**Electric spraying drone for a public plant-protection service**

**Who and why**
- Regional depots treat orchards and terraced plots that tractors can't reach. Two-person crews now carry knapsack sprayers.
- The service buys by tender and moves equipment between depots, so liquid units and batteries must swap between craft.

**Performance**
- Payload: 20 L, 20 kg of liquid, sprayed out in one flight.
- Hover with a full tank: 0.14 h (8.4 min) on one battery, drawing 6.8 kW.
- Peak lift at least 1.5 times full weight.
- Swath at least 4 m. No dripping after shut-off.
- Follow the ground and detect obstacles ahead.
- Loss of one motor must still allow a controlled landing.

**Size and mass**
- In flight: at most 2.8 m over the rotor tips and 1.0 m high.
- For transport: within 1.5 x 1.5 m of van floor, propellers fitted, packed by hand without tools.
- At most 32 kg with battery and empty tank; 55 kg at take-off.

**Must fit**
- The service's battery: 44.4 V, 28 Ah, 320 x 120 x 96 mm, 8 kg.
- Filling hoses: filler opening at least 65 mm.

**Duty and environment**
- Outdoors, wet, washed down daily, in contact with crop chemicals.
- Landing at 3 g with a full tank, also while drifting sideways.
- Branch knocks of 50 N: upward at the spray outlets, sideways at the highest point.
- The liquid unit comes off without tools.

**Volume and cost**
- 120 a year.
- Middle of the professional market: cost counts, but downtime in the spraying season counts more.

**Our means**
- Our own electronics bench, plastics and sheet-metal work, machining, and assembly; outside suppliers for castings, mouldings, extrusions, forgings, springs, rubber, heat treatment and finishing. We don't work carbon fibre.

---

**1. Loads first**

The budget is 26 kg with battery, 46 kg full. My estimate of the detailed pieces is nearer 29 kg, so strength is checked at 49 kg, or 481 N.

- Peak thrust: 214 N per arm, at 860 mm from the centre.
- Landing at 3 g on four feet: about 360 N each; the sums below use 355 N.
- Drifting landing: with friction of 0.5, 178 N sideways × 0.624 m twists an arm with 111 N m.

**2. Eight rotors on four arms**

Four large single rotors could be 1.16 m across within 2.8 m and would hover on less power, but a quadcopter that loses a motor loses yaw control. Eight rotors in a flat ring, at 762 mm each, leave only 18 mm between tips at the 2.8 m limit and need eight folding arms.

Four coaxial pairs keep the redundancy with four arms. With one motor out, its arm and the opposite one can give 107 N each and the other two 214 N each: 642 N against 481 N. At the motors' continuous torque that falls to about 420 N, so a full craft must land at once. The price is efficiency, since each lower rotor works in the upper one's wash.

**3. What each motor must give**

At 46 kg, hover takes 2.5 N m at 2,900 rpm. The 100 rpm/V motor bears 3 N m continuously and gives 4.6 N m at 50 A, within an 80 A controller. Direct drive needs no reducer. Two 6901 bearings carry each 12 mm shaft. A wave spring preloads them with 150 N, above a rotor's 107 N pull.

**4. Tubes that cross without a hub**

Four stub arms in a central block would put every bending moment through four root joints. Two continuous 40 × 1.5 mm tubes pass it from arm to opposite arm. They cross 46 mm apart, which leaves 6 mm between them and makes two legs longer than the others.

At the seats, 214 N × 796 mm is 170 N m. The weakest section is at the 16 mm wide cable opening: about 153 MPa in 6061-T6, which yields near 276 MPa. A landing that drifts along the arm is worse: 355 × 625 + 178 × 624, less 232 × 188 for the tank's share, is 289 N m, or about 260 MPa. That margin is thin, and leaves out the notch at the opening's corners, so the centre tubes must become 7075-T6, like the legs. Carbon tube and plate would save roughly 0.7 kg, but we can't work them.

**5. Folding sideways, with the leg in the way**

Folding down would swing the legs into the tank. The arms therefore turn 120° about vertical pins, 380 mm out. With blades parked, the craft covers about 1.3 × 1.3 m.

- **Bending:** 214 N × 480 mm is 103 N m. Over 63 mm, the swing bolt under the tube sees 1.6 kN. A landing that drifts along the arm puts (355 × 309 + 178 × 624) / 63 = 3.5 kN on it, and a preload of 2.5 kN would let the joint gape. The cam lever therefore sets 4 kN, which takes about 145 N by hand, and rests 8° past dead centre.
- **Latch parts:** the M5 bolt, in A2-70, yields near 6.4 kN. At the root of the fork's lug, 4 kN × 13 mm / 480 mm³ is 108 MPa, in 6061-T6. The two barrels that hold the bolt bend to about 200 MPa, too near the yield of 303 stainless, so they are hardened 420.
- **Twist:** a dog 55 mm from the hinge takes 2 kN.
- **Security:** one plunger bars the bolt's slot in flight; another pins the folded arm.

The legs stand outboard of the joint, so the crew must ease each foot off the ground to fold.

**6. Legs and spray outlets**

The leg is a flat-oval 38 × 16 × 1.5 mm tube, splayed 16°. Below its spigot, an upright landing gives 355 N × 236 mm / 662 mm³ = 127 MPa, and drift along the arm can add 178 N × 564 mm / 662 mm³ = 152 MPa. The sum, 279 MPa, reaches 6061's yield, so legs and clamps are 7075-T6.

Outriggers put the nozzles 834 to 848 mm from the centre, almost under the rotor axes, so the downwash carries the spray. Four 0.6 L/min tips empty 20 L in 8.3 minutes. Each has an anti-drip valve.

**7. A tank that balances the battery**

The battery sits 148 mm behind the centre and the liquid 44 mm in front. Full, the two shift the balance by (8 × 148 − 20 × 44) / 49 = 6 mm. Empty, the battery alone moves it about 41 mm aft, and the rear pairs lift about 7% more than average.

The tank is HDPE, which withstands crop chemicals and can be spin-welded. Its eight studs pass through four hangers and take spring clips. A 3 g landing puts 930 N / 8 = 116 N on each, on average. Tray, pump, valve and flow meter leave with the tank.

At the bottom, a union nut holds a plate that doesn't turn, so hose and sensor lead aren't twisted at cleaning.

**8. Power and signals out of the wet**

- Controllers lie against the bore of the arm tubes, which cool them. Motor leads are short.
- Two boards in the gasketed top box feed the upper and lower motors separately.
- Each arm's harness runs in one sleeve through rounded plastic guides. It has about 76 mm of slack by estimate; folding takes up to 73 mm.
- One sealed plug joins everything electrical on the tank except the battery.
- Clear 8 mm hoses run outside, where blockages show, and pull out of push-in tees.
- One radar looks down; another looks forward between the front arms.

**9. Making 120 a year**

- **Tubes:** sawn and drilled in one set-up or jig, so that fittings stay square.
- **Joint halves, seats, clamps, motor mounts:** milled aluminium; no casting tool to pay off. Inside corners are rounded for the cutter.
- **Motor bases and bells:** bearing seats, or spigot and shaft bore, turned in one chucking for concentricity.
- **Tank:** rotationally moulded, with 3.5 mm walls and generous radii; its tool suits this volume better than a blow mould.
- **Deck shell:** vacuum-formed ASA with 3° draft.
- **Feet, guides, outrigger clamps, box wall:** sintered PA12, which allows hollows without tools; the feet are to be milled from aluminium instead.
- **Plates, tray, radar bracket, foam gaskets:** laser-cut; the tray and bracket are then bent.
- **Bought:** stators, magnets, bearings, propellers, controllers, pump, valves, nozzles, battery, radars and avionics.

**10. Assembly and service**

1. Build and balance the motors; fit the controllers into the outer tubes.
2. Bond and screw the leg clamps and the swinging joint halves to the outer tubes, then fit motors, legs and outriggers.
3. Fit seats, tank hangers and the fixed joint halves to the centre tubes, and screw on both plates while the seats' epoxy is wet, so that the plates align them.
4. Hinge on the arms, set each swing bolt once and lock its thread.
5. Fit the box, boards and avionics.
6. Weld the tank fittings, build up and leak-test the tank, then clip it on.
7. Fit battery and propellers last.

To remove the liquid unit: eight clips, the loom plug, the battery plug and four hoses.

**11. Check against the brief**

- **20 L payload:** not shown yet. The model holds about 20.2 L to the flat top, a margin of 1% that shrinkage or a thicker wall can use up. The mould must allow for both; to be measured.
- **Sprayed in one flight:** 8.3 of 8.4 minutes. Transit relies on the craft getting lighter; to be tested.
- **Hover time and power:** 6.8 kW holds at 46 kg. At 49 kg I expect 6.8 × (49/46)^1.5 = 7.5 kW, so the power target is missed. 0.14 h would then use 84% of the battery and cut into a 20% reserve. Larger propellers, on motors set further out to clear the legs, must bring the power down; the 2.8 m limit leaves room, but their size has to be worked out together with motor torque, lift and folded size. To be tested.
- **Lift:** met, 856 / 481 = 1.78.
- **Swath, ground following, obstacles:** to be tested.
- **Dripping:** valves fitted; to be tested.
- **Motor loss:** 642 N is left on paper, but only at peak torque. A full craft needs 4.6 × 481 / 642 = 3.4 N m from each motor, and how long they bear that must be worked out; to be tested.
- **Flight size:** met, 2.48 m and 904 mm.
- **Folded size, by hand:** size met, about 1.3 m square. The harness has only some 3 mm of slack to spare, so its coils in the tubes need more length, and folding is to be tested.
- **Mass:** about 29 kg and 49 kg by estimate, within both limits; to be weighed.
- **Battery:** size met, with 321.5 mm between the rails for its 320 mm and 5 mm free above it. The service must still confirm its socket and the 400 A of peak thrust.
- **Filler:** met, 76 mm at the strainer's mouth.
- **Landing:** the legs pass on paper. A drift along an arm can put 3.5 kN on its swing bolt, below the 4 kN preload, so the fold joint stays shut on paper; to be tested, with the latch's lugs and cam, centre tubes, bonds and feet. At the root of a foot's plug, (355 × 84 + 178 × 37) / 763 = 48 MPa is about all that sintered PA12 bears, so the feet must become aluminium.
- **Branch knocks:** the outrigger sees 226 MPa and the mast about 320 MPa, both in 7075-T6; their joints are to be tested.
- **Tool-free liquid unit:** met, with eight clips, two plugs and four hoses, all worked by hand.
- **Swapping between craft:** not shown. The studs have 1.5 mm of play in the hangers; moulding tolerance and heat growth, over 504 mm between opposite studs, must be worked out against it.
- **Washing and chemicals:** to be tested.
- **Cost:** not costed; prices, hours and repair times must be worked out before release.

I haven't put the larger propellers, the 7075-T6 centre tubes, the aluminium feet or the longer harness coils into the model below. They hold up its release, the propellers most of all, since they decide the arms' length.

design.py (build123d, millimetres) builds the pieces and their assembly, and ends with product, the parts list, where each made piece names the folder of its shop programs. Its other words: bodies: what moves as one, the first standing still; joins: how the copies of a body hold; joints: a tree, each at 0 in the pose drawn; after: joints that move first; holds_by: the pair that keeps a setting, or hand, or load; stops: copies that meet at the end of a range; cables: drawn only; order: each copy with the way it comes from, and how far; show: about six seconds of the product at work; comes_out: pulls right out; yearly: how many are made in a year; spec: the ratings, loads, sizes and flows of such a product; drives: what moves each axis; tools: tool points with their payload; balances: it walks, flies, swims or balances. Part 1 of 4:

FILE: design.py
"""20 L spraying drone: two crossed tubes, four folding arms, eight rotors in coaxial pairs."""

import functools
import math

from build123d import *


def sin(angle):
    return math.sin(math.radians(angle))


def cos(angle):
    return math.cos(math.radians(angle))


def tan(angle):
    return math.tan(math.radians(angle))


UP = (Align.CENTER, Align.CENTER, Align.MIN)
DOWN = (Align.CENTER, Align.CENTER, Align.MAX)
CLEAR = {3: 3.4, 4: 4.5, 5: 5.5, 6: 6.6}  # ISO 273 clearance holes
PITCH = {3: 0.5, 4: 0.7, 5: 0.8, 6: 1.0, 8: 1.25}
LEAD_IN, UNDERCUT_R = 0.5, 0.75  # the undercut is the grinding relief at a shoulder
CORNER = 5.5  # inside corners of the milled fittings

# Layout. The tubes cross one above the other: arms 1 and 3 are the upper, 2 and 4 the lower.
ARM_ANGLE = 45
MOTOR_R = 860
LOW_Z, TUBE_STEP = 578, 46
HIGH_Z = LOW_Z + TUBE_STEP
TUBE_D, TUBE_WALL = 40, 1.5
SLEEVE_R, CROWN, CROWN_W = 24, 26, 10  # the crown is the flat that a locating screw stands on
EAR_W, EAR_TOP, EAR_SCREW, SLIT = 18, 37, 31, 1.5

# Centre frame
PLATE, PLATE_FLAT, PLATE_T = 150, 64, 2.5
SEAT_R, SEAT_T, SEAT_W, SEAT_SHORT, SEAT_SCREW = 64, 14, 58, 26, 24.5
SEAT_LONG = SEAT_SHORT + TUBE_STEP
SEAT_THREAD, PINCH_THREAD = (11, 14), (SEAT_SHORT + 8, SEAT_SHORT + 11)  # tapped and drilled depths
SEAT_WINDOW, SEAT_WINDOW_AT = (36, 40), 46
FRAME_FOOT, FRAME_HEAD = LOW_Z - SEAT_SHORT, HIGH_Z + SEAT_SHORT
POST_AT, POST_D, POST_THREAD = 45, 8, 12
WAY_R, WAY_L, WAY_W, WAY_CORNER = 38, 32, 16, 4  # cable ways in the centre tubes
LINER_WALL, LINER_FOOT, LINER_TOP, LINER_LIP, LINER_PLAY = 1.1, 15, 22.5, 2, 0.2
HARNESS_R, HARNESS_D, HARNESS_HOLE = 43, 13, 20  # each arm's leads lie in one braided sleeve; every hole on its way passes an XT60 plug
HANGER_R, HANGER_T, HANGER_W, HANGER_STUD, HANGER_FOOT, HANGER_DROP, HANGER_HOLE = 252, 14, 80, 32, 5, 25, 8.5
STUD_D, STUD_H, STUD_NOSE, STUD_TAIL, STUD_HOLE, STUD_WASHER = 7, 13, 3, 11.5, 2.2, (25, 1.5)  # the tank's quick-change coupling: eight studs, each with a spring clip
CLIP_WIRE = 2
STUD_CROSS = HANGER_FOOT + CLIP_WIRE / 2

# Fold joint
FOLD_R, FOLD_ANGLE = 380, 120
FOLD_IN, FOLD_OUT, FOLD_WALL, FOLD_BORE, FOLD_KEY = 45, 50, 8, 34, 30
GLUE = 0.1
HINGE_Y, KNUCKLE_R, KNUCKLE_L, FORK_H, TONGUE_H, FORK_ROOT, FORK_EAR = 35, 7, 24, 34, 16, 23.5, 58
PIN_D, PIN_PLAY, PIN_HEAD, PIN_FLATS, PIN_THREAD = 6, 0.04, (10, 3), 8, 5
BUSH_D, BUSH_L, BUSH_FLANGE, BUSH_PRESS = 8, 7, (12, 1), 0.04
FORK_GAP = TONGUE_H + 2 * BUSH_FLANGE[1] + 0.2
FORK_DEPTH = KNUCKLE_R * sin(FOLD_ANGLE) - KNUCKLE_L * cos(FOLD_ANGLE)
DOG_Y, DOG_W, DOG_H, DOG_L, DOG_PLAY = -20.25, 5.5, 10, 5, 0.15  # a dog 55 from the hinge takes the twist of a drifting landing: 110 N m, 2 kN, 80 MPa

# Over-centre latch. The bolt is set once to 4 kN, against 0.75 kN in a hover, 1.6 kN at full thrust and 3.5 kN in a landing that drifts along the arm; the lever then takes about 145 N.
LATCH_Z, LUG_W, LUG_FOOT, FORK_LUG, TONGUE_LUG, LUG_SLOT = -37, 20, -48, 12, 20, 6.4
LATCH_X, LATCH_D, LATCH_L, LATCH_PLATE_T, LATCH_PLATE_Z = 10, 5, 50, 1.5, (-42, -30)
BARREL_D, BARREL_PLAY, BARREL_SEAT, BARREL_SPOT, BARREL_HOLE = 12, 0.05, 4, 9, 5.2
CAM_R, CAM_THROW, CAM_PAST, CAM_PRESS = 10, 2, 8, 0.02  # shut, the cam lies 8 degrees past its dead centre
LEVER_L, LEVER_T, LEVER_NECK, LEVER_SLOT, LEVER_HEEL, LEVER_OPEN = 72, (6, 3), 10, 9.5, 4.25, 90  # open, its heel meets the bolt's head
LEVER_X = CAM_PRESS - FORK_LUG - LATCH_PLATE_T - CAM_R - CAM_THROW * cos(CAM_PAST)
FORK_SLOT_TOP, TONGUE_SLOT_TOP = LATCH_Z + LATCH_D / 2, LATCH_Z + 10
LATCH_TIP = (LEVER_X - BARREL_SEAT + LATCH_L - LATCH_X, 0.39 * LATCH_D)  # from the pivot to the bolt's tip, which stops the open latch on the slot's roof
LATCH_ANGLE = math.degrees(math.asin((TONGUE_SLOT_TOP - LATCH_Z) / math.hypot(*LATCH_TIP)) - math.atan2(LATCH_TIP[1], LATCH_TIP[0]))

# Two indexing plungers on each fork: one bars the bolt's slot in flight, the other pins the folded arm.
PLUNGER_THREAD, PLUNGER_NOSE, PLUNGER_HEX, PLUNGER_PIN, PLUNGER_STROKE, PLUNGER_KNOB = 6, 6.5, (8, 8), 4, 6, (12, 9)
LOCK_THREAD, LOCK_NOSE, LOCK_HEX, LOCK_PIN, LOCK_KNOB = 8, 8, (10, 8), 5, (16, 9)  # the fold lock is the larger one, with the same stroke
CATCH_AT, INDEX_AT, INDEX_HOLE = (-FORK_LUG / 2, LATCH_Z - 5), (-9, 15), 5.3  # the second is measured from the hinge
INDEX_FOLDED = (INDEX_AT[0] * cos(FOLD_ANGLE) + INDEX_AT[1] * sin(FOLD_ANGLE), HINGE_Y - INDEX_AT[0] * sin(FOLD_ANGLE) + INDEX_AT[1] * cos(FOLD_ANGLE))

GUIDE_BORE, GUIDE_FLANGE, GUIDE_ROUND, GUIDE_SUNK = 26, (36.4, 2), 3, 0.3  # a bell-mouthed bush lines each half of the joint
DRAIN_R, DRAIN_D = 545, 3
COIL_R, INNER_COIL, OUTER_COIL = 11.5, (90, 340, 2), (420, 585, 1.5)  # from, to and turns: the harness snakes through the tubes with 76 of slack, of which the folded arm takes 61 to 73

# Motor mount, about the rotor axis
MOUNT_D, MOUNT_H, MOUNT_FLOOR, MOUNT_RIM, MOUNT_GAP, MOUNT_EYE = 88, 12, 4, 2.5, 0.5, 20
CLAMP_FROM, CLAMP_TO, CLAMP_END, CLAMP_W, CLAMP_SCREW_Y = -92, -47, -50, 66, 28
CLAMP_SCREW_X, CLAMP_KEY, DUCT_W = (-84, -58), -71, 26
ESC_AT, ESC_L, ESC_FOOT, ESC_SCREWS, ESC_PLAY = -190, 110, 3, 80, 0.5  # inside the outer tube

# Motor, from its mounting face
MOTOR_D, BASE_D, BASE_RIM, BASE_FLOOR, BASE_WALL = 89.5, 88, 9.5, 3.5, 2.5
HUB_D, HUB_TOP, SHOULDER_D, SHOULDER_TOP, HUB_BORE = 40, 33, 46, 11, 21
HUB_FIT = HUB_D - GLUE / 2
BASE_CIRCLE, BASE_THREAD = 35, 9.5  # four M4 on a 35 mm circle
VENT_R, BASE_VENT, BELL_VENT, VENTS = 32, 13, 15, 8
BEARING_ID, BEARING_OD, BEARING_W, BEARING_RACE, BEARING_Z = 12, 24, 6, 15.8, (4, 27)  # 6901
RACEWAY, SEAT_PRESS = 0.4, 0.008  # the bearings' seats are K7
STATOR_D, STATOR_H, SLOTS, POLES, AIR_GAP = 81, 20, 36, 42, 0.4
TOOTH_W, YOKE_R, SHOE_R = 2.2, 30, 39.5
RING_FOOT, RING_TOP, RING_BORE, RING_CHAMFER = 10.5, 34, 86, 0.3
BELL_FOOT, BELL_BORE, BELL_ROOF, BELL_TOP, BELL_EDGE = 31.5, 81, 40, 43, 2.5
BOSS_D, BOSS_FOOT, BOSS_TOP, NOSE_D = 32, 35, 46, 15.5
COLLAR_D, COLLAR_H, PILOT_D, PILOT_H, SHAFT_PRESS, SHAFT_THREAD = 16, 2, 10, 8, 0.03, 10
RETAINER_D, RETAINER_H = 15.5, 3
WAVE_BORE, WAVE_H, WAVE_FREE = 12.3, 5, 6.8  # the retainer seats on the shaft; a wave spring between it and the lower bearing preloads both bearings with 150 N

# Propeller 30 x 10.5 inch; rows of radius, chord, thickness and blade angle
PROP_D, PROP_HUB_H, PROP_HUB_D, PROP_CIRCLE = 762, 10, 38, 23
PROP_WASHER_D, PROP_WASHER_T = 34, PLATE_T
BLADE = [(14, 32, 9, 0), (34, 35, 9, 3), (60, 46, 8.5, 15), (90, 64, 8, 21), (125, 73, 7, 18.5), (165, 71, 6, 14.5),
         (215, 63, 5, 11), (270, 52, 4, 9), (320, 41, 3, 7.5), (360, 30, 2.2, 6.7), (PROP_D / 2, 14, 1.4, 6.4)]
BLADE_ANGLES = [15, 67, 106, 55, 134, 133, 73, 2]  # from +x: upper and lower rotor of each arm

# Legs
LEG_R, LEG_SPLAY, LEG_W, LEG_T, LEG_WALL = 436, 16, 38, 16, 1.5
LEG_CLAMP_T, LEG_START, SPIGOT_L, LEG_SCREWS = 26, 32, 30, (12, 23)
SPIGOT_W, SPIGOT_T = LEG_W - 2 * LEG_WALL - 0.4, LEG_T - 2 * LEG_WALL - 0.4
FOOT_BEND, TOE_L, TOE_W, TOE_T, FOOT_PLUG, FOOT_SCREW, FOOT_WALL, PLUG_WALL = 40, 46, 18, 4, 20, 11, 3, 4.5
FOOT_H = LEG_T / 2 + FOOT_BEND * (1 - sin(LEG_SPLAY))

# Outriggers and nozzles
RIGGER_Z, RIGGER_D, RIGGER_WALL, RIGGER_FROM, RIGGER_TO = 228, 10, 1, 14, 298
COLLAR_WALL, COLLAR_L, SOCKET_H, SOCKET_END, RIGGER_SCREW = 6, 28, 20, 36, 23
COLLAR_SEAT = LEG_W / 2 + 4.5  # under the locating screw's head
GRIP, CROSS_HOLE = 18, 4.1  # socket, tab and elbow are equally wide, and take the same M4 through bolt
TAB_END, TAB_H, TAB_SCREW, PRINT_PLAY = 36, 11, 20.5, 0.3
ELBOW_IN, ELBOW_TOP, ELBOW_BLOCK, ELBOW_FOOT, ELBOW_BOSS, ELBOW_CORNER = 17, 9, -20, -37, 16, 3
ELBOW_SOCKET, ELBOW_SCREW, PORT_Z = 5, -4, -13
STEM_D, STEM_L, STEM_THREAD, STEM_UPPER, STEM_END, STEM_BORE, STEM_RELIEF = 10, 17, 8, 18, 7, 3.5, 2
BARB_THREAD, BARB_END, BARB_HEAD, BARB_D, BARB_NECK, BARB_L = 6, 13.5, (10, 4), 6.5, (5.6, 6), 17  # for 8 x 6 hose
PORT_DEPTH, STEM_HOLE = (BARB_END + 1, ELBOW_IN + 2), (STEM_UPPER + 1, PORT_Z - ELBOW_FOOT + 1)  # tapped and drilled
HOSE_D, EAR_CLAMP_W, TIE_W, TIE_T, TUBE_TIE_R, LEG_TIE_DOWN, LEG_TIE_UP = 8, 5, 3.6, 1, 290, 135, 60
SUCTION_D, SUCTION_CLAMP_W = 12, 7
HOSE_SIDE = [-1, 1, -1, -1]  # which side of its arm each hose runs on
VALVE_SIDE = [90, -90, -90, -90]  # where each anti-drip valve points
PILOT_HOLE = 2.3  # for 2.9 mm tapping screws

# Tank: 20.2 L up to its flat top; the two raised corners and the spout hold the air above that
TANK_WALL, TANK_EDGE, TANK_RIDGE, TANK_COVE = 3.5, 8, 6, 3
RIM_X, RIM_FRONT, RIM_REAR, RIM_HOLLOW, RIM_HOLLOW_FRONT, RIM_CORNER, RIM_Z = 233, -256, 228, 16, 26, 32, 535
SHELL_T, SHELL_GAP, SHELL_DRAFT, SHELL_EDGE, SHELL_SKIRT, SHELL_FOOT, SHELL_HEAD = 2, 0.5, 3, 8, 17, 525, 585
TANK_TOP = LOW_Z - HANGER_DROP - SHELL_T
SADDLE_RISE, SADDLE_FROM, SADDLE_TO, SADDLE_BLEND = 22, 130, 228, 100
TALL_DROP = HANGER_DROP + TUBE_STEP - SADDLE_RISE
FUNNEL = [(342, 110, 110, 0, 52), (357, 154, 154, 0, 68), (372, 162, 162, 0, 70), (452, 428, 440, -9, 30)]  # z, width, depth, y, corner
FUNNEL_BLEND, RIM_BLEND = [0, 10, -6, 20], 40  # radii at the rows; a hollow one is negative
FUNNEL_WALL = [(0.35, 1), (0.8, 0.5), (0.8, 0.6), (1, 0.45)]  # how far the wall moves each row inward and upward
KEEL, KEEL_W = [(-216, 490), (-160, 372), (-40, 360), (-40, 490)], 100
NOTCH_TOP, NOTCH_BACK, NOTCH_X, NOTCH_W = 480, -172, 74, 30
SPOUT_X, SPOUT_R, SPOUT_TOP, SPOUT_REACH, SPOUT_FLOOR, SPOUT_SLOPE = 256, 57, 578, 24, 522, 36
POCKET_TOP, POCKET_FRONT, POCKET_W, POCKET_DRAFT, POCKET_EDGE = 526, 84, 334, 1.5, 4
BEAD, BEADS = (140, 14, 5), [(0, 175), (-15, -175)]  # stiffen the top: length, width and depth
WELL_FLOOR, WELL_R, WELL_OPENING = 541, 86, 184
TANK_BOSS_D, TANK_BOSS_L, TANK_BOSS_FLANGE, TANK_BOSS_CLEAR, TANK_BOSS_THREAD = 12, 12, 18, 19, 9.5  # blind HDPE boss with a moulded-in M5 insert, spin-welded into the wall
RETURN_R, RETURN_HOLE, RETURN_THREAD, RETURN_AXIS, RETURN_REACH = 280, 14, 10, 11, 17  # the relief valve's return, into the air in a raised corner
NECK_THREAD, NECK_PITCH, NECK_BORE, NECK_H, NECK_FLANGE, NECK_FLANGE_H, NECK_HOLE = 90, 3, 80, 18, 98, 4, 85
GASKET_D, GASKET_T, GASKET_SEATED, RELIEF = 91.2, 2, 1.7, 4
NECK_LAND = 1.5
CAP_D, CAP_DEPTH, FILLER_CAP_H, SUMP_CAP_H, FLUTES, FLUTE_D, FLUTE_DEEP = 99, 14, 28, 22, 16, 12, 1.5
VENT_THREAD, OUTLET_THREAD, SWITCH_THREAD, SWITCH_AT, OUTLET_ANGLE = 12, 16, 8, 27, 35
OUTLET_D, OUTLET_FLANGE, OUTLET_SPIGOT, OUTLET_T, UNION_BORE = 86.2, 4, 79.6, 8, 76
COCK_THREAD, COCK_AT = 12, (-19, 19)
BASKET_SEAT, BASKET_RIM = (83, 1.5), 1

# Battery, tray and what hangs under it
BATTERY, BATTERY_Y, BATTERY_Z = (320, 120, 96), 148, 425
TRAY_T, TRAY_BEND, TRAY_TOP, TRAY_SCREW_Z, TRAY_SCREW_Y, TRAY_HOLE = 1.5, 1.5, 510, 497, (112, 180), 6
TRAY_W, TRAY_Y, LIP_W, LIP_H, BUFFER, BUFFER_AT = 118, 147, 260, 21, (10, 3), (100, 434)  # the battery stops on two buffers on the front lip
RAIL, RAIL_WALL, RAIL_H, RAIL_FLARE, RAIL_PLAY, RAIL_SCREWS = (22, 114, 4), 3.75, 20, (2.5, 15), 0.75, (-10, 47)  # two acetal angles guide it clear of the screw heads
STRAP_Z, STRAP_W, STRAP_T, STRAP_SLOT, STRAP_Y = 457, 25, 1.2, (2.5, 26), 198.5  # the strap crosses the mouth, and is sewn through a slot in each wall
HANDLE_AT, HANDLE = (-30, 495), (116, 32, 14)
TRAY_Z = BATTERY_Z - RAIL[2] - TRAY_T
TRAY_HALF = POCKET_W / 2 + (POCKET_TOP - TRAY_Z) * tan(POCKET_DRAFT) - SHELL_T / cos(POCKET_DRAFT)
PUMP_Y, PUMP_SCREWS, METER_Y, METER_SCREWS = 128, (64, 62), 191, 28
VALVE_X, VALVE_W, VALVE_SCREWS, VALVE_REACH = 78, 26, 18, 26
RADAR_AT, RADAR_SCREWS, PLUG_AT, SOCKET, PLUG_GRIP = (116, 150), 30, (75, 490), (26, 13), 0.06

# Top box, along the upper tube
BOX_L, BOX_W, BOX_H, BOX_Z, BOX_T, BOX_CORNER = 178, 120, 100, 664, 2, 3
BOX_RIM, BOX_PAD, BOX_STOP_D, BOX_GASKET_T, BOX_GAP = (5, 4), (13, 10), 7, 3, 2
BOX_FLOOR = BOX_Z + PLATE_T
INSERT, BREATHER_THREAD = (4, 6), 6  # M3 heat-set insert
STACK, STANDOFFS = (58, 42), (10, 25, 25)
BOARD, BOARD_T, BOARD_CORNER = (130, 108), 2, 3
WINDOW, TERMINAL, TERMINAL_PINS, TERMINAL_PITCH, TERMINAL_HOLE = (15, 16), (53, 24), 5, 2.54, 1.475  # a press-fit stud on five rows of five pins
XT60_AT, XT60_PITCH, XT60_HOLE, XT60_L, XT60_Z = (-5, 16), 7.2, 2.7, 28, 4  # each arm's socket lies beside its window; the length is with the plug
BOARD_Z = (BOX_FLOOR + STANDOFFS[0], BOX_FLOOR + STANDOFFS[0] + BOARD_T + STANDOFFS[1])
DECK, DECK_CORNER, DECK_T, DECK_Z = (164, 108), 13, 1.2, BOARD_Z[1] + BOARD_T + STANDOFFS[2]
DECK_TOP = DECK_Z + DECK_T
HUB_BOARD, HUB_BOARD_T, HUB_X, HUB_SCREWS, HUB_LIFT = (30, 72), 1.6, 67, (22, 64), 4
HUB_PLUGS = {"supply": (0, 31), "pump": (-8, 23.5), "flow": (-10, -15), "level": (10, -15), "terrain radar": (0, -14.5), "front radar": (0, -22.5), "controller": (0, -30.5)}
FUSED_OUTLET, PLUG_PITCH = (-50, 24), 2.5  # JST XH, on the distribution board
CONTROLLER, DAMPER, RADIO_AT, POWER_AT = (60, 44, 18), (56, 40, 4), (-58, -24.5), (-58, 24.5)
LEAD_D, GROMMET_HOLE, LEAD_RISE, LOOM_HOLE = 6.5, 11, 8, 16
SIGNAL_D, SIGNAL_HOLE, DATA_AT, RADAR_LEAD_AT = 3, 7, (41, 743), (6, 692)
LOOM_Z, LOOM_THREAD, LOOM_SOCKET, LOOM_PLUG = 716, 16, (9, 3, 8), (20, 40)  # one sealed plug joins all that hangs on the tank
FRONT_RADAR_Z, WHIP_AT = 712, (30, 746)
BRACKET_Y, BRACKET_FOOT, BRACKET_LEAF, BRACKET_H, BRACKET_SCREWS, BRACKET_RADAR = -24, 22, 50, 44, (-16, 14), 28
MAST_X, MAST_D, MAST_BORE, MAST_L, MAST_FOOT = -58, 6, 3.6, 110, 6
MAST_WAY, MAST_STUD, MAST_FLAT, GNSS_LEAD = 4, 9, 3.2, 2.5  # the flat and two dog-point screws keep the compass's heading
MAST_SOCKET_D, MAST_SOCKET_H, MAST_THREAD, MAST_SCREW = 14, 22, 8, 14
PUCK_D, PUCK_H, PUCK_NECK, PUCK_SCREW, DOG_POINT = 65, 24, 12, 7, 2
TEES = [(95, 95, 45), (-95, 95, 135), (98, -52, 0)]  # on the deck shell: along the upper tube, along the lower, heading of the stem


# ---------------------------------------------------------------- sketches that several pieces share


def hole(at, along, d, depth, point=False):
    """A drilled hole that starts at a point; a blind one may end in the drill's point."""
    with BuildPart(mode=Mode.PRIVATE) as drill:
        with Locations(Plane(at, z_dir=along)):
            Cylinder(d / 2, depth, align=UP)
            if point:
                with Locations((0, 0, depth)):
                    Cone(d / 2, 0, d / 2 * tan(20), align=UP)
    return drill.part


def tapped(at, along, d, thread, drilled):
    """A blind metric thread at its major diameter, with the tap drill's hole beyond it."""
    return [hole(at, along, d, thread), hole(at, along, round(d - PITCH[d] + 0.01, 1), drilled, point=True)]


def section(points):
    """Half the section of a round piece, from radii and heights."""
    with BuildSketch(Plane.XZ, mode=Mode.PRIVATE) as half:
        Polygon(*points, align=None)
    return half.sketch


def inside_corners(sketch):
    """The vertices of a sketch's outline at which it turns inward."""
    face, found = sketch.face(), []
    for v in face.outer_wire().vertices():
        if sum(face.is_inside((v.X + 0.1 * cos(a), v.Y + 0.1 * sin(a), v.Z)) for a in range(2, 360, 5)) > 38:
            found.append(v)
    return found


def sleeve_section(turn=0):
    """The outside of a tube fitting: a round sleeve with its crown."""
    lean = math.degrees(math.atan2(CROWN, CROWN_W / 2) - math.acos(SLEEVE_R / math.hypot(CROWN, CROWN_W / 2)))
    x, y = SLEEVE_R * cos(lean), SLEEVE_R * sin(lean)
    with BuildSketch(mode=Mode.PRIVATE) as outline:
        with BuildLine():
            Polyline((x, y), (CROWN_W / 2, CROWN), (-CROWN_W / 2, CROWN), (-x, y))
            ThreePointArc((-x, y), (0, -SLEEVE_R), (x, y))
        make_face()
    return outline.sketch.rotate(Axis.Z, turn)


def cable_ways():
    with BuildSketch(mode=Mode.PRIVATE) as ways:
        with PolarLocations(WAY_R, 2):
            RectangleRounded(WAY_L, WAY_W, WAY_CORNER)
    return ways.sketch


def pinch_slit(length):
    """The slit between a clamp's ears, and the two holes of the screw that draws it shut."""
    x = length / 2
    with BuildPart(mode=Mode.PRIVATE) as slit:
        with Locations((x, 0, 0)):
            Box(length, SLIT, EAR_TOP, align=UP)
    return [slit.part, hole((x, 0, EAR_SCREW), (0, -1, 0), CLEAR[4], EAR_W / 2), hole((x, 0, EAR_SCREW), (0, 1, 0), 4, EAR_W / 2)]


def leg_plane(down):
    """Square to the leg, so far down it from the tube's axis; z points down the leg and x across the arm."""
    return Plane((0, 0, 0), x_dir=(0, 1, 0), z_dir=(sin(LEG_SPLAY), 0, -cos(LEG_SPLAY))).offset(down)


def leg_length(tube_z):
    return (tube_z - FOOT_H) / cos(LEG_SPLAY) - LEG_START


# ---------------------------------------------------------------- centre frame

SEAT_HOLES = [(x * cos(a) - y * sin(a), x * sin(a) + y * cos(a)) for a in (0, 90, 180, 270) for x, y in ((SEAT_R, -SEAT_SCREW), (SEAT_R, SEAT_SCREW))]
POST_HOLES = [(x, y) for x in (-POST_AT, POST_AT) for y in (-POST_AT, POST_AT)]


def make_centre_plate():
    with BuildPart() as plate:
        with BuildSketch() as outline:
            Rectangle(PLATE, PLATE)
            chamfer(outline.vertices(), (PLATE - PLATE_FLAT) / 2)
            fillet(outline.vertices(), 8)
            with PolarLocations(HARNESS_R, 4):
                Circle(HARNESS_HOLE / 2, mode=Mode.SUBTRACT)
            Circle(14, mode=Mode.SUBTRACT)
            with Locations(*SEAT_HOLES, *POST_HOLES):
                Circle(CLEAR[4] / 2, mode=Mode.SUBTRACT)
        extrude(amount=PLATE_T)
    return plate.part


def seat_section():
    with BuildSketch(mode=Mode.PRIVATE) as outline:
        with Locations((0, (SEAT_LONG - SEAT_SHORT) / 2)):
            RectangleRounded(SEAT_W, SEAT_LONG + SEAT_SHORT, 1)
        Circle((TUBE_D + GLUE) / 2, mode=Mode.SUBTRACT)
        with Locations((0, SEAT_WINDOW_AT)):
            RectangleRounded(*SEAT_WINDOW, 8, mode=Mode.SUBTRACT)
    return outline.sketch


def make_arm_seat():
    """Holds a centre tube between the plates: upright for the lower tube, turned over for the upper. It is bonded with slow epoxy, which cures with the plates screwed on."""
    with BuildPart() as seat:
        extrude(Plane.YZ * seat_section(), amount=SEAT_T / 2, both=True)
        chamfer([e for e in seat.edges().filter_by(GeomType.CIRCLE) if e.radius > TUBE_D / 2], LEAD_IN)
        with Locations((0, SEAT_W / 2, 0)):
            Box(SEAT_T, SEAT_W / 2, SLIT, mode=Mode.SUBTRACT)
        for y in (-SEAT_SCREW, SEAT_SCREW):
            add(tapped((0, y, SEAT_LONG), (0, 0, -1), 4, *SEAT_THREAD), mode=Mode.SUBTRACT)
        add(tapped((0, -SEAT_SCREW, -SEAT_SHORT), (0, 0, 1), 4, *SEAT_THREAD), mode=Mode.SUBTRACT)
        add(tapped((0, SEAT_SCREW, -SEAT_SHORT), (0, 0, 1), 4, *PINCH_THREAD), mode=Mode.SUBTRACT)
        add(hole((0, SEAT_SCREW, -SEAT_SHORT), (0, 0, 1), CLEAR[4], SEAT_SHORT), mode=Mode.SUBTRACT)
        add(hole((0, 0, 0), (0, -1, 0), 4, SEAT_W / 2), mode=Mode.SUBTRACT)  # its screw locates the tube
    return seat.part


def make_frame_post():
    length = FRAME_HEAD - FRAME_FOOT
    with BuildPart() as post:
        Cylinder(POST_D / 2, length, align=UP)
        chamfer(post.edges().filter_by(GeomType.CIRCLE), LEAD_IN)
        for z, way in ((0, 1), (length, -1)):
            add(tapped((0, 0, z), (0, 0, way), 4, POST_THREAD, POST_THREAD + 3), mode=Mode.SUBTRACT)
    return post.part


def make_box_spacer():
    with BuildPart() as spacer:
        Cylinder(POST_D / 2, BOX_Z - FRAME_HEAD - PLATE_T, align=UP)
        Hole(CLEAR[4] / 2)
    return spacer.part


CENTRE_TUBE_END = FOLD_R - FOLD_WALL


def make_centre_tube():
    with BuildPart() as tube:
        with BuildSketch(Plane.YZ):
            Circle(TUBE_D / 2)
            Circle(TUBE_D / 2 - TUBE_WALL, mode=Mode.SUBTRACT)
        extrude(amount=CENTRE_TUBE_END, both=True)
        extrude(cable_ways(), amount=TUBE_D, mode=Mode.SUBTRACT)
        for x in (FOLD_KEY - FOLD_R, FOLD_R - FOLD_KEY):
            add(hole((x, 0, 0), (0, 0, 1), 4.2, TUBE_D), mode=Mode.SUBTRACT)
        for x in (-SEAT_R, SEAT_R):
            add(hole((x, -TUBE_D / 2, 0), (0, 1, 0), 4.2, TUBE_D), mode=Mode.SUBTRACT)
    return tube.part


def make_way_liner():
    """Covers the edge of a centre tube's cable way; the tube's axis is x."""
    with BuildPart() as liner:
        with BuildSketch(Plane.XY.offset(LINER_FOOT)):
            RectangleRounded(WAY_L + 2 * LINER_LIP, WAY_W + 2 * LINER_LIP, WAY_CORNER + LINER_LIP)
        extrude(amount=LINER_TOP - LINER_FOOT)
        Cylinder(TUBE_D / 2, 2 * WAY_L, rotation=(0, 90, 0), mode=Mode.SUBTRACT)
        for inset, mode in ((LINER_PLAY, Mode.ADD), (LINER_PLAY + LINER_WALL, Mode.SUBTRACT)):
            with BuildSketch(Plane.XY.offset(LINER_FOOT)):
                RectangleRounded(WAY_L - 2 * inset, WAY_W - 2 * inset, WAY_CORNER - inset)
            extrude(amount=LINER_TOP - LINER_FOOT, mode=mode)
        fillet([e for face in liner.faces().filter_by(Plane.XY) for wire in face.inner_wires() for e in wire.edges()], 0.7)
    return liner.part


def hanger_section(drop):
    sole = drop - STUD_WASHER[1]
    with BuildSketch(mode=Mode.PRIVATE) as outline:
        Circle(SLEEVE_R)
        Rectangle(EAR_W, EAR_TOP, align=(Align.CENTER, Align.MIN))
        Rectangle(TUBE_D, sole, align=(Align.CENTER, Align.MAX))
        with Locations((0, -sole)):
            Rectangle(HANGER_W, HANGER_FOOT, align=(Align.CENTER, Align.MIN))
            Rectangle(HANGER_W, HANGER_FOOT, align=(Align.CENTER, Align.MAX), mode=Mode.SUBTRACT)
        fillet(inside_corners(outline.sketch_local), 3.2)
        fillet(outline.vertices().group_by(Axis.Y)[-1], 2)
        Circle(TUBE_D / 2, mode=Mode.SUBTRACT)
        if drop > HANGER_DROP:
            with Locations((0, -(sole + SLEEVE_R - HANGER_FOOT) / 2)):
                RectangleRounded(30, sole - SLEEVE_R - HANGER_FOOT, 6, mode=Mode.SUBTRACT)
    return outline.sketch


def tank_hanger(drop):
    """A slit ring round a centre tube, on a foot that takes two of the tank's studs."""
    with BuildPart() as hanger:
        extrude(Plane.YZ * hanger_section(drop), amount=HANGER_T)
        chamfer([e for e in hanger.edges().filter_by(GeomType.CIRCLE) if e.radius == TUBE_D / 2], LEAD_IN)
        add(pinch_slit(HANGER_T), mode=Mode.SUBTRACT)
        for y in (-HANGER_STUD, HANGER_STUD):
            add(hole((HANGER_T / 2, y, STUD_WASHER[1] - drop), (0, 0, 1), HANGER_HOLE, HANGER_FOOT), mode=Mode.SUBTRACT)
    return hanger.part


def make_short_hanger():
    return tank_hanger(HANGER_DROP)


def make_tall_hanger():
    return tank_hanger(TALL_DROP)


def stud_profile():
    """From the thread's tip to the nose; the shoulder is z = 0."""
    r, t = STUD_D / 2, 2.5
    return [(0, -STUD_TAIL), (t - 0.6, -STUD_TAIL), (t, 0.6 - STUD_TAIL), (t, -1.5), (t - 0.55, -1.5), (t - 0.55, 0), (r, 0), (r, STUD_H - STUD_NOSE), (r - 1.5, STUD_H), (0, STUD_H)]


def make_tank_stud():
    """Stands on the tank and through a hanger's foot; one of its two cross holes always lies clear for the clip."""
    with BuildPart() as stud:
        revolve(section(stud_profile()), Axis.Z)
        for way in (Vector(1, 0, 0), Vector(0, 1, 0)):
            add(hole(Vector(0, 0, STUD_CROSS) - way * STUD_D / 2, way, STUD_HOLE, STUD_D), mode=Mode.SUBTRACT)
    return stud.part


# ---------------------------------------------------------------- folding arm


def fold_section(knuckle=0, lug=False, reach=HINGE_Y + KNUCKLE_R):
    """A fold joint seen along the tube: the sleeve, with a hinge knuckle of that height and reach, and the latch lug."""
    with BuildSketch(mode=Mode.PRIVATE) as outline:
        add(sleeve_section())
        if knuckle:
            Rectangle(reach, knuckle, align=(Align.MIN, Align.CENTER))
        if lug:
            RectangleRounded(LUG_W, -LUG_FOOT, 2, align=(Align.CENTER, Align.MAX))
        if knuckle or lug:
            fillet(inside_corners(outline.sketch_local), CORNER)
    return outline.sketch


def fold_half(way, length, knuckle, lug, reach):
    """Half of the joint; its face is at x = 0, and its tube lies toward way."""
    with BuildPart(mode=Mode.PRIVATE) as half:
        extrude(Plane.YZ * fold_section(), amount=way * length)
        extrude(Plane.YZ * fold_section(knuckle, False, reach), amount=way * KNUCKLE_L)
        extrude(Plane.YZ * fold_section(knuckle, True, reach), amount=way * lug)
        with BuildSketch() as nose:
            with Locations((0, HINGE_Y)):
                Rectangle(2 * KNUCKLE_R, 2 * KNUCKLE_R)
            if way > 0:
                fillet(nose.vertices().group_by(Axis.Y)[-1].sort_by(Axis.X)[0], KNUCKLE_R)
        extrude(amount=knuckle / 2, both=True)
        add(hole((way * FOLD_WALL, 0, 0), (way, 0, 0), TUBE_D + GLUE, length), mode=Mode.SUBTRACT)
        add(hole((0, 0, 0), (way, 0, 0), FOLD_BORE, length), mode=Mode.SUBTRACT)
        chamfer([e for e in half.edges().filter_by(GeomType.CIRCLE) if e.is_closed and abs(e.arc_center.X) > length - 1], LEAD_IN)
        add(hole((way * FOLD_KEY, 0, 0), (0, 0, 1), 4, CROWN), mode=Mode.SUBTRACT)
    return half.part


def latch_slot(top):
    """The slot, open downward, that the swing bolt lies in."""
    with BuildSketch(mode=Mode.PRIVATE) as slot:
        with Locations((0, top - 13)):
            SlotOverall(26, LUG_SLOT, rotation=90)
    return slot.sketch


def fork_gap():
    with BuildSketch(mode=Mode.PRIVATE) as gap:
        with Locations((FORK_ROOT, 0)):
            RectangleRounded(FORK_EAR + 4 - FORK_ROOT, FORK_GAP, 3.2, align=(Align.MIN, Align.CENTER))
    return gap.sketch


def dog_groove():
    with BuildSketch(mode=Mode.PRIVATE) as groove:
        with Locations((DOG_Y, 0)):
            RectangleRounded(20, DOG_H + DOG_PLAY, 3.2)
    return groove.sketch


def make_fold_fork():
    with BuildPart() as fork:
        add(fold_half(-1, FOLD_IN, FORK_H, FORK_LUG, FORK_EAR))
        extrude(Plane.YZ.offset(-FORK_DEPTH) * fork_gap(), amount=FORK_DEPTH + KNUCKLE_R, mode=Mode.SUBTRACT)
        extrude(Plane.YZ * dog_groove(), amount=-DOG_L - 0.5, mode=Mode.SUBTRACT)
        add(hole((0, HINGE_Y, -FORK_H / 2), (0, 0, 1), PIN_D, FORK_H), mode=Mode.SUBTRACT)
        chamfer(fork.edges().filter_by(GeomType.CIRCLE).filter_by(lambda e: e.radius == PIN_D / 2).sort_by(Axis.Z)[-1], LEAD_IN)
        extrude(Plane.YZ * latch_slot(FORK_SLOT_TOP), amount=-FORK_LUG, mode=Mode.SUBTRACT)
        add(hole((CATCH_AT[0], 0, CATCH_AT[1]), (0, -1, 0), PLUNGER_THREAD, LUG_W / 2), mode=Mode.SUBTRACT)
        add(hole((INDEX_AT[0], HINGE_Y + INDEX_AT[1], 0), (0, 0, 1), LOCK_THREAD, FORK_H / 2), mode=Mode.SUBTRACT)
    return fork.part


def make_fold_tongue():
    with BuildPart() as tongue:
        add(fold_half(1, FOLD_OUT, TONGUE_H, TONGUE_LUG, HINGE_Y + KNUCKLE_R))
        with BuildSketch(Plane.YZ):
            with Locations((DOG_Y, 0)):
                Rectangle(DOG_W, DOG_H)
        extrude(amount=-DOG_L)
        chamfer(tongue.faces().filter_by(Plane.YZ).sort_by_distance((-DOG_L, DOG_Y, 0))[0].edges(), LEAD_IN)
        add(hole((0, HINGE_Y, -TONGUE_H / 2), (0, 0, 1), BUSH_D, TONGUE_H), mode=Mode.SUBTRACT)
        add(hole((*INDEX_FOLDED, -TONGUE_H / 2), (0, 0, 1), INDEX_HOLE, TONGUE_H), mode=Mode.SUBTRACT)
        extrude(Plane.YZ * latch_slot(TONGUE_SLOT_TOP), amount=TONGUE_LUG, mode=Mode.SUBTRACT)
        add(hole((LATCH_X, -LUG_W / 2, LATCH_Z), (0, 1, 0), BARREL_D, LUG_W), mode=Mode.SUBTRACT)
    return tongue.part


PIN_UNDERCUT = (PIN_D / 2 + 0.5, -UNDERCUT_R)


def hinge_pin_profile():
    r, t, (head, high) = (PIN_D - PIN_PLAY) / 2, PIN_THREAD / 2, PIN_HEAD
    step, tip = 2 - FORK_H, -FORK_H - 9
    return [(0, tip), (t - 0.6, tip), (t, tip + 0.6), (t, step - 2), (t - 0.6, step - 2), (t - 0.6, step), (r - 0.3, step), (r, step + 0.3),
            (r, 0), (head / 2, 0), (head / 2, high - LEAD_IN), (head / 2 - LEAD_IN, high), (0, high)]


def make_hinge_pin():
    with BuildPart() as pin:
        revolve(section(hinge_pin_profile()), Axis.Z)
        with Locations((0, 0, PIN_UNDERCUT[1])):
            Torus(PIN_UNDERCUT[0], UNDERCUT_R, mode=Mode.SUBTRACT)
        with BuildSketch(Plane.XY):
            with Locations((0, PIN_HEAD[0] / 2), (0, -PIN_HEAD[0] / 2)):
                Rectangle(PIN_HEAD[0], PIN_HEAD[0] - PIN_FLATS)
        extrude(amount=PIN_HEAD[1], mode=Mode.SUBTRACT)
    return pin.part


def lever_section():
    """Shut, about its barrel: the cam, and the handle that lies back under both lugs."""
    top, (root, tip) = LUG_FOOT - LATCH_Z, LEVER_T
    with BuildSketch(mode=Mode.PRIVATE) as outline:
        with Locations((CAM_THROW * cos(CAM_PAST), CAM_THROW * sin(CAM_PAST))):
            Circle(CAM_R)
        Polygon((-BARREL_D / 2, 0), (-BARREL_D / 2, top - root), (LEVER_NECK, top - root), (LEVER_L, top - tip), (LEVER_L, top), (LEVER_NECK, top), (LEVER_NECK, 0), align=None)
        fillet(outline.vertices().sort_by_distance((-BARREL_D / 2, top - root))[0], 8)
        fillet(inside_corners(outline.sketch_local), 3.2)
        fillet(outline.vertices().group_by(Axis.X)[-1], 1.2)
    return outline.sketch


def lever_slot(end):
    """Seen from above: the room for the bolt between the cam's cheeks, as far as end."""
    with BuildSketch(mode=Mode.PRIVATE) as slot:
        with Locations((end - 16, 0)):
            SlotOverall(32, LEVER_SLOT)
    return slot.sketch


LEVER_BRIDGE, LEVER_CLEAR = -LUG_SLOT / 2, CAM_R + CAM_THROW + LEVER_SLOT / 2 + 1


def make_latch_lever():
    with BuildPart() as lever:
        extrude(Plane.XZ * lever_section(), amount=LUG_W / 2, both=True)
        add(hole((0, -LUG_W / 2, 0), (0, 1, 0), BARREL_D, LUG_W), mode=Mode.SUBTRACT)
        extrude(Plane.XY.offset(LEVER_BRIDGE) * lever_slot(LEVER_CLEAR), amount=2 * CAM_R, mode=Mode.SUBTRACT)
        extrude(lever_slot(LEVER_HEEL), amount=2 * CAM_R, both=True, mode=Mode.SUBTRACT)
    return lever.part


def barrel():
    with BuildPart(mode=Mode.PRIVATE) as pin:
        Cylinder((BARREL_D - BARREL_PLAY) / 2, LUG_W)
        chamfer(pin.edges().filter_by(GeomType.CIRCLE), LEAD_IN)
    return pin.part


def make_latch_barrel():
    """The swing bolt's pivot in the tongue's lug; the bolt is screwed through it to set the latch."""
    with BuildPart() as pin:
        add(barrel())
        add(hole((-BARREL_D / 2, 0, 0), (1, 0, 0), LATCH_D, BARREL_D), mode=Mode.SUBTRACT)
    return pin.part


def make_lever_barrel():
    """The lever's pivot, under the swing bolt's head; once the latch is set, wicking thread lock fixes the bolt in both barrels."""
    with BuildPart() as pin:
        add(barrel())
        add(hole((-BARREL_D / 2, 0, 0), (1, 0, 0), BARREL_HOLE, BARREL_D), mode=Mode.SUBTRACT)
        add(hole((-BARREL_SEAT, 0, 0), (-1, 0, 0), BARREL_SPOT, BARREL_D / 2), mode=Mode.SUBTRACT)
    return pin.part


def make_latch_plate():
    """The hard face on the fork's lug that the cam bears on."""
    low, high = LATCH_PLATE_Z
    with BuildPart() as plate:
        with BuildSketch():
            with Locations((0, (low + high) / 2)):
                RectangleRounded(LUG_W, high - low, 1)
            add(latch_slot(FORK_SLOT_TOP), mode=Mode.SUBTRACT)
        extrude(amount=LATCH_PLATE_T)
    return plate.part


def make_lead_guide():
    """Lines the bore of a fold half, so that the harness slides over round plastic; the joint's face is z = 0."""
    b, r, (flange, thick) = GUIDE_BORE / 2, FOLD_BORE / 2 - GLUE, GUIDE_FLANGE
    with BuildPart() as guide:
        revolve(section([(b, GUIDE_SUNK), (r, GUIDE_SUNK), (r, FOLD_WALL), (flange / 2, FOLD_WALL), (flange / 2, FOLD_WALL + thick), (b, FOLD_WALL + thick)]), Axis.Z)
        fillet([e for e in guide.edges().filter_by(GeomType.CIRCLE) if e.radius == b], GUIDE_ROUND)
    return guide.part


OUTER_TUBE = (FOLD_R + FOLD_WALL, MOTOR_R + CLAMP_END)
ESC_HOLES = [MOTOR_R + ESC_AT + s * ESC_SCREWS / 2 for s in (-1, 1)]
OUTER_TUBE_HOLES = ([(FOLD_R + FOLD_KEY, (0, 0, 1), 4.2), (LEG_R + LEG_CLAMP_T / 2, (0, -1, 0), 4.2), (DRAIN_R, (0, 0, -1), DRAIN_D)]
                    + [(MOTOR_R + CLAMP_KEY, (0, 0, s), 4.2) for s in (1, -1)] + [(x, (0, 0, s), CLEAR[3]) for x in ESC_HOLES for s in (1, -1)])


def make_outer_tube():
    with BuildPart() as tube:
        with BuildSketch(Plane.YZ.offset(OUTER_TUBE[0])):
            Circle(TUBE_D / 2)
            Circle(TUBE_D / 2 - TUBE_WALL, mode=Mode.SUBTRACT)
        extrude(amount=OUTER_TUBE[1] - OUTER_TUBE[0])
        for x, way, d in OUTER_TUBE_HOLES:
            add(hole((x, 0, 0), way, d, TUBE_D), mode=Mode.SUBTRACT)
    return tube.part


BASE_HOLES = [(BASE_CIRCLE / 2 * cos(a), BASE_CIRCLE / 2 * sin(a)) for a in (45, 135, 225, 315)]


def mount_plan():
    with BuildSketch(mode=Mode.PRIVATE) as plan:
        Circle(MOUNT_D / 2)
        Rectangle(-CLAMP_FROM, CLAMP_W, align=(Align.MAX, Align.CENTER))
        fillet(inside_corners(plan.sketch_local), 20)
        fillet(plan.vertices().group_by(Axis.X)[0], 4)
    return plan.sketch


def mount_pocket():
    with BuildSketch(mode=Mode.PRIVATE) as plan:
        Circle(MOUNT_D / 2 - MOUNT_RIM)
        with Locations((CLAMP_END / 2 - 4, 0)):
            RectangleRounded(8 - CLAMP_END, DUCT_W, CORNER)
        fillet(inside_corners(plan.sketch_local), 3)
    return plan.sketch


def clamp_section():
    with BuildSketch(mode=Mode.PRIVATE) as outline:
        add(sleeve_section())
        Rectangle(MOUNT_D + 20, 2 * MOUNT_H)
        fillet(inside_corners(outline.sketch_local), CORNER)
    return outline.sketch


def make_motor_mount():
    """Half of the twin mount: it carries one motor, and two of them clamp the tube."""
    with BuildPart() as mount:
        extrude(Plane.YZ.offset(CLAMP_FROM) * clamp_section(), amount=CLAMP_TO - CLAMP_FROM)
        extrude(mount_plan(), amount=MOUNT_H)
        extrude(Plane.XY.offset(MOUNT_GAP / 2) * mount_plan(), amount=CROWN, mode=Mode.INTERSECT)
        add(hole((CLAMP_END, 0, 0), (-1, 0, 0), TUBE_D, 50), mode=Mode.SUBTRACT)
        extrude(mount_pocket(), amount=MOUNT_H - MOUNT_FLOOR, mode=Mode.SUBTRACT)
        with Locations((0, 0, MOUNT_H)):
            Hole(MOUNT_EYE / 2)
            with PolarLocations(VENT_R, VENTS):
                Hole(BASE_VENT / 2)
            with Locations(*BASE_HOLES):
                Hole(CLEAR[4] / 2)
            with Locations(*[(x, -CLAMP_SCREW_Y) for x in CLAMP_SCREW_X]):
                Hole(CLEAR[4] / 2)
            with Locations(*[(x, CLAMP_SCREW_Y) for x in CLAMP_SCREW_X], (CLAMP_KEY, 0)):
                Hole(2)
    return mount.part


# ---------------------------------------------------------------- motor


def motor_base_profile():
    b, c, (low, high) = (BEARING_OD - SEAT_PRESS) / 2, LEAD_IN, BEARING_Z
    hub = HUB_FIT / 2
    return [(b + c, 0), (BASE_D / 2 - 1, 0), (BASE_D / 2, 1), (BASE_D / 2, BASE_RIM), (SHOULDER_D / 2, BASE_RIM), (SHOULDER_D / 2, SHOULDER_TOP),
            (hub, SHOULDER_TOP), (hub, HUB_TOP - c), (hub - c, HUB_TOP), (b + c, HUB_TOP), (b, HUB_TOP - c), (b, high), (HUB_BORE / 2, high),
            (HUB_BORE / 2, low + BEARING_W), (b, low + BEARING_W), (b, c)]


def make_motor_base():
    with BuildPart() as base:
        revolve(section(motor_base_profile()), Axis.Z)
        with BuildSketch(Plane.XY.offset(BASE_FLOOR)):
            Circle(BASE_D / 2 - BASE_WALL)
            Circle(SHOULDER_D / 2, mode=Mode.SUBTRACT)
        extrude(amount=BASE_RIM, mode=Mode.SUBTRACT)
        with PolarLocations(VENT_R, VENTS):
            Hole(BASE_VENT / 2)
        for x, y in BASE_HOLES:
            add(tapped((x, y, 0), (0, 0, 1), 4, BASE_THREAD, BASE_THREAD + 2), mode=Mode.SUBTRACT)
    return base.part


def bell_profile():
    s, r, spigot, c = BEARING_ID / 2, MOTOR_D / 2, (RING_BORE - GLUE / 2) / 2, LEAD_IN
    return [(s, BELL_FOOT), (spigot - c, BELL_FOOT), (spigot, BELL_FOOT + c), (spigot, RING_TOP), (r, RING_TOP), (r, BELL_TOP - BELL_EDGE),
            (r - BELL_EDGE, BELL_TOP), (BOSS_D / 2 + 2, BELL_TOP), (BOSS_D / 2, BOSS_TOP), (COLLAR_D / 2 + 0.1, BOSS_TOP),
            (COLLAR_D / 2 + 0.1, BOSS_TOP - COLLAR_H - 0.2), (s + c, BOSS_TOP - COLLAR_H - 0.2), (s, BOSS_TOP - COLLAR_H - 0.2 - c)]


PROP_HOLES = [(PROP_CIRCLE / 2 * cos(a), PROP_CIRCLE / 2 * sin(a)) for a in (0, 90, 180, 270)]
BELL_VENT_R = (BOSS_D + BELL_BORE) / 4 + 1


def make_motor_bell():
    """With its shaft, ring and magnets in place, it is balanced to G6.3 with putty under its roof."""
    with BuildPart() as bell:
        revolve(section(bell_profile()), Axis.Z)
        for top, inner in ((HUB_TOP, 0), (BOSS_FOOT, NOSE_D), (BELL_ROOF, BOSS_D)):
            with BuildSketch(Plane.XY.offset(BELL_FOOT)):
                Circle(BELL_BORE / 2)
                if inner:
                    Circle(inner / 2, mode=Mode.SUBTRACT)
            extrude(amount=top - BELL_FOOT, mode=Mode.SUBTRACT)
        with PolarLocations(BELL_VENT_R, VENTS):
            Cylinder(BELL_VENT / 2, BOSS_TOP, align=UP, mode=Mode.SUBTRACT)
        with Locations(*PROP_HOLES):
            Cylinder(2, BOSS_TOP, align=UP, mode=Mode.SUBTRACT)
    return bell.part

def make_flux_ring():
    with BuildPart() as ring:
        with Locations((0, 0, RING_FOOT)):
            Cylinder(MOTOR_D / 2, RING_TOP - RING_FOOT, align=UP)
        Cylinder(RING_BORE / 2, RING_TOP, align=UP, mode=Mode.SUBTRACT)
        chamfer(ring.edges().filter_by(GeomType.CIRCLE).filter_by(lambda e: e.radius < MOTOR_D / 2 - 1), RING_CHAMFER)
    return ring.part


SHAFT_FOOT, COLLAR_Z = BEARING_Z[0] - WAVE_H, BOSS_TOP - COLLAR_H - 0.2

UNDERCUTS = [(BEARING_ID / 2 + 0.5, COLLAR_Z - UNDERCUT_R), (PILOT_D / 2 + 0.5, COLLAR_Z + COLLAR_H + UNDERCUT_R)]


def shaft_profile():
    r, seat, pilot, top = BEARING_ID / 2, (BEARING_ID + SHAFT_PRESS) / 2, (PILOT_D - 0.05) / 2, BOSS_TOP + PILOT_H
    return [(0, SHAFT_FOOT), (r - LEAD_IN, SHAFT_FOOT), (r, SHAFT_FOOT + LEAD_IN), (r, HUB_TOP + 1), (seat, HUB_TOP + 1), (seat, COLLAR_Z), (COLLAR_D / 2, COLLAR_Z),
            (COLLAR_D / 2, COLLAR_Z + COLLAR_H), (pilot, COLLAR_Z + COLLAR_H), (pilot, top - LEAD_IN), (pilot - LEAD_IN, top), (0, top)]


def make_motor_shaft():
    with BuildPart() as shaft:
        revolve(section(shaft_profile()), Axis.Z)
        for r, z in UNDERCUTS:
            with Locations((0, 0, z)):
                Torus(r, UNDERCUT_R, mode=Mode.SUBTRACT)
        add(tapped((0, 0, SHAFT_FOOT), (0, 0, 1), 5, SHAFT_THREAD, SHAFT_THREAD + 3), mode=Mode.SUBTRACT)
    return shaft.part


def make_shaft_retainer():
    with BuildPart() as retainer:
        Cylinder(RETAINER_D / 2, RETAINER_H, align=UP)
        Hole(CLEAR[5] / 2)
    return retainer.part


def make_hub_washer():
    with BuildPart() as washer:
        Cylinder(PROP_WASHER_D / 2, PROP_WASHER_T, align=UP)
        Hole(PILOT_D / 2)
        with Locations(*PROP_HOLES):
            Hole(CLEAR[4] / 2)
    return washer.part


# ---------------------------------------------------------------- legs and outriggers


def leg_clamp_section():
    with BuildSketch(mode=Mode.PRIVATE) as outline:
        add(sleeve_section(90))
        Polygon((-CROWN, -CROWN_W / 2), (-LEG_W / 2, -SLEEVE_R), (0, -SLEEVE_R), (0, 0), align=None)
        Rectangle(EAR_W, EAR_TOP, align=(Align.CENTER, Align.MIN))
        Rectangle(LEG_W, LEG_START + SPIGOT_L + 2, align=(Align.CENTER, Align.MAX))
        fillet(inside_corners(outline.sketch_local), CORNER)
        fillet(outline.vertices().group_by(Axis.Y)[-1], 2)
    return outline.sketch


def make_leg_clamp():
    """A slit ring round the outer tube, with a slanted spigot for the leg. It is bonded as well: 110 N m of twist is 1.7 MPa in the glue."""
    with BuildPart() as clamp:
        extrude(Plane.YZ * leg_clamp_section(), amount=LEG_CLAMP_T)
        split(bisect_by=leg_plane(LEG_START), keep=Keep.BOTTOM)
        with BuildSketch(leg_plane(LEG_START)):
            SlotOverall(SPIGOT_W, SPIGOT_T)
        extrude(amount=SPIGOT_L)
        chamfer(clamp.faces().sort_by(Axis((0, 0, 0), leg_plane(0).z_dir))[-1].edges(), LEAD_IN)
        add(hole((0, 0, 0), (1, 0, 0), TUBE_D + GLUE, LEG_CLAMP_T), mode=Mode.SUBTRACT)
        chamfer([e for e in clamp.edges().filter_by(GeomType.CIRCLE) if e.radius == (TUBE_D + GLUE) / 2], LEAD_IN)
        add(pinch_slit(LEG_CLAMP_T), mode=Mode.SUBTRACT)
        add(hole((LEG_CLAMP_T / 2, 0, 0), (0, -1, 0), 4, CROWN), mode=Mode.SUBTRACT)
        for down in LEG_SCREWS:
            across = leg_plane(LEG_START + down)
            add(hole(across.origin - across.y_dir * LEG_T / 2, across.y_dir, 4, LEG_T), mode=Mode.SUBTRACT)
    return clamp.part


def leg_holes(tube_z):
    """How far down, toward which side and how large: for the spigot, the foot and the outrigger's locating screw."""
    return ([(down, (0, 1, 0), CLEAR[4]) for down in LEG_SCREWS]
            + [(leg_length(tube_z) - FOOT_SCREW, (0, 1, 0), 3.1), ((tube_z - RIGGER_Z) / cos(LEG_SPLAY) - LEG_START, (1, 0, 0), PILOT_HOLE)])


def leg(tube_z):
    """A flat-oval tube along z; its +y side faces outward."""
    with BuildPart() as tube:
        with BuildSketch():
            SlotOverall(LEG_W, LEG_T)
            offset(amount=-LEG_WALL, mode=Mode.SUBTRACT)
        extrude(amount=leg_length(tube_z))
        for z, way, d in leg_holes(tube_z):
            add(hole((0, 0, z), way, d, LEG_W), mode=Mode.SUBTRACT)
    return tube.part


def make_long_leg():
    return leg(HIGH_Z)


def make_short_leg():
    return leg(LOW_Z)


def make_foot():
    """Plugs the leg's end at the origin and turns outward into a flat toe; it is hollow, and open at the plug."""
    knee = Vector(FOOT_BEND * cos(LEG_SPLAY), 0, FOOT_BEND * sin(LEG_SPLAY))
    toe = [(0, LEG_W, LEG_T), (TOE_L / 2, LEG_W - 4, LEG_T - 5), (TOE_L, TOE_W, TOE_T)]
    with BuildPart() as foot:
        with BuildSketch(leg_plane(0)):
            SlotOverall(LEG_W, LEG_T)
        revolve(axis=Axis(knee, (0, -1, 0)), revolution_arc=90 - LEG_SPLAY)
        for x, w, t in toe:
            with BuildSketch(Plane.YZ.offset(knee.X + x)):
                with Locations((0, t / 2 - FOOT_H)):
                    SlotOverall(w, t)
        loft()
        with BuildSketch(leg_plane(0)):
            SlotOverall(SPIGOT_W, SPIGOT_T)
        extrude(amount=-FOOT_PLUG)
        chamfer(foot.faces().sort_by(Axis((0, 0, 0), leg_plane(0).z_dir))[0].edges(), 1)
        with BuildSketch(leg_plane(6)):
            SlotOverall(SPIGOT_W - 2 * PLUG_WALL, SPIGOT_T - 2 * PLUG_WALL)
        extrude(amount=-FOOT_PLUG - 6, mode=Mode.SUBTRACT)
        with BuildSketch(Plane.YZ.offset(knee.X)):
            with Locations((0, LEG_T / 2 - FOOT_H)):
                SlotOverall(LEG_W - 2 * FOOT_WALL, LEG_T - 2 * FOOT_WALL)
        revolve(axis=Axis(knee, (0, 1, 0)), revolution_arc=85 - LEG_SPLAY, mode=Mode.SUBTRACT)
        for x, w, t in toe[:2]:
            with BuildSketch(Plane.YZ.offset(knee.X + x)):
                with Locations((0, t / 2 - FOOT_H)):
                    SlotOverall(w - 2 * FOOT_WALL, t - 2 * FOOT_WALL)
        loft(mode=Mode.SUBTRACT)
        across = leg_plane(-FOOT_SCREW)
        add(hole(across.origin - across.y_dir * (SPIGOT_T / 2 - 1), across.y_dir, 7, SPIGOT_T - 2))
        add(hole(across.origin - across.y_dir * LEG_T / 2, across.y_dir, PILOT_HOLE, LEG_T), mode=Mode.SUBTRACT)
    return foot.part


def make_outrigger_clamp():
    with BuildPart() as clamp:
        with BuildSketch(leg_plane(0)):
            SlotOverall(LEG_W + 2 * COLLAR_WALL, LEG_T + 2 * COLLAR_WALL)
        extrude(amount=COLLAR_L / 2, both=True)
        fillet(clamp.edges().filter_by(lambda e: abs(e.tangent_at(0.5).dot(leg_plane(0).z_dir)) < 0.1), 1.5)
        with BuildSketch(Plane.YZ):
            RectangleRounded(GRIP, SOCKET_H, 5)
        extrude(amount=SOCKET_END)
        add(hole((0, COLLAR_SEAT, 0), (0, 1, 0), 7, COLLAR_WALL), mode=Mode.SUBTRACT)
        with BuildSketch(Plane.XZ):
            with Locations((-TAB_END / 2, 0)):
                SlotOverall(TAB_END, TAB_H)
        extrude(amount=GRIP / 2, both=True)
        with BuildSketch(leg_plane(0)):
            SlotOverall(LEG_W + PRINT_PLAY, LEG_T + PRINT_PLAY)
            Rectangle(SLIT, 2 * TAB_END, align=(Align.CENTER, Align.MAX))
        extrude(amount=COLLAR_L, both=True, mode=Mode.SUBTRACT)
        add(hole((RIGGER_FROM, 0, 0), (1, 0, 0), RIGGER_D + PRINT_PLAY, SOCKET_END), mode=Mode.SUBTRACT)
        for x, d in ((RIGGER_SCREW, CROSS_HOLE + 0.2), (-TAB_SCREW, CLEAR[4])):
            add(hole((x, -GRIP / 2, 0), (0, 1, 0), d, GRIP), mode=Mode.SUBTRACT)
        add(hole((0, 0, 0), (0, 1, 0), 3.1, COLLAR_SEAT), mode=Mode.SUBTRACT)
    return clamp.part


RIGGER_END = RIGGER_TO + ELBOW_SOCKET


def make_outrigger():
    with BuildPart() as rod:
        with BuildSketch(Plane.YZ.offset(RIGGER_FROM)):
            Circle(RIGGER_D / 2)
            Circle(RIGGER_D / 2 - RIGGER_WALL, mode=Mode.SUBTRACT)
        extrude(amount=RIGGER_END - RIGGER_FROM)
        for x in (RIGGER_SCREW, RIGGER_TO + ELBOW_SCREW):
            add(hole((x, -RIGGER_D / 2, 0), (0, 1, 0), CROSS_HOLE, RIGGER_D), mode=Mode.SUBTRACT)
    return rod.part


def elbow_plan():
    with BuildSketch(mode=Mode.PRIVATE) as plan:
        with Locations((-ELBOW_IN, 0)):
            RectangleRounded(ELBOW_IN + GRIP / 2, GRIP, ELBOW_CORNER, align=(Align.MIN, Align.CENTER))
    return plan.sketch


def make_nozzle_elbow():
    """Sits on the outrigger's end, and leads the liquid from the hose barb down into the stem."""
    with BuildPart() as elbow:
        extrude(Plane.XY.offset(ELBOW_BLOCK) * elbow_plan(), amount=ELBOW_TOP - ELBOW_BLOCK)
        with Locations((0, 0, ELBOW_FOOT)):
            Cylinder(ELBOW_BOSS / 2, ELBOW_BLOCK - ELBOW_FOOT, align=UP)
        add(hole((-ELBOW_IN, 0, 0), (1, 0, 0), RIGGER_D + 0.1, ELBOW_IN + ELBOW_SOCKET), mode=Mode.SUBTRACT)
        add(hole((ELBOW_SCREW, -GRIP / 2, 0), (0, 1, 0), CROSS_HOLE, GRIP), mode=Mode.SUBTRACT)
        add(tapped((-ELBOW_IN, 0, PORT_Z), (1, 0, 0), BARB_THREAD, *PORT_DEPTH), mode=Mode.SUBTRACT)
        add(tapped((0, 0, ELBOW_FOOT), (0, 0, 1), STEM_THREAD, *STEM_HOLE), mode=Mode.SUBTRACT)
    return elbow.part
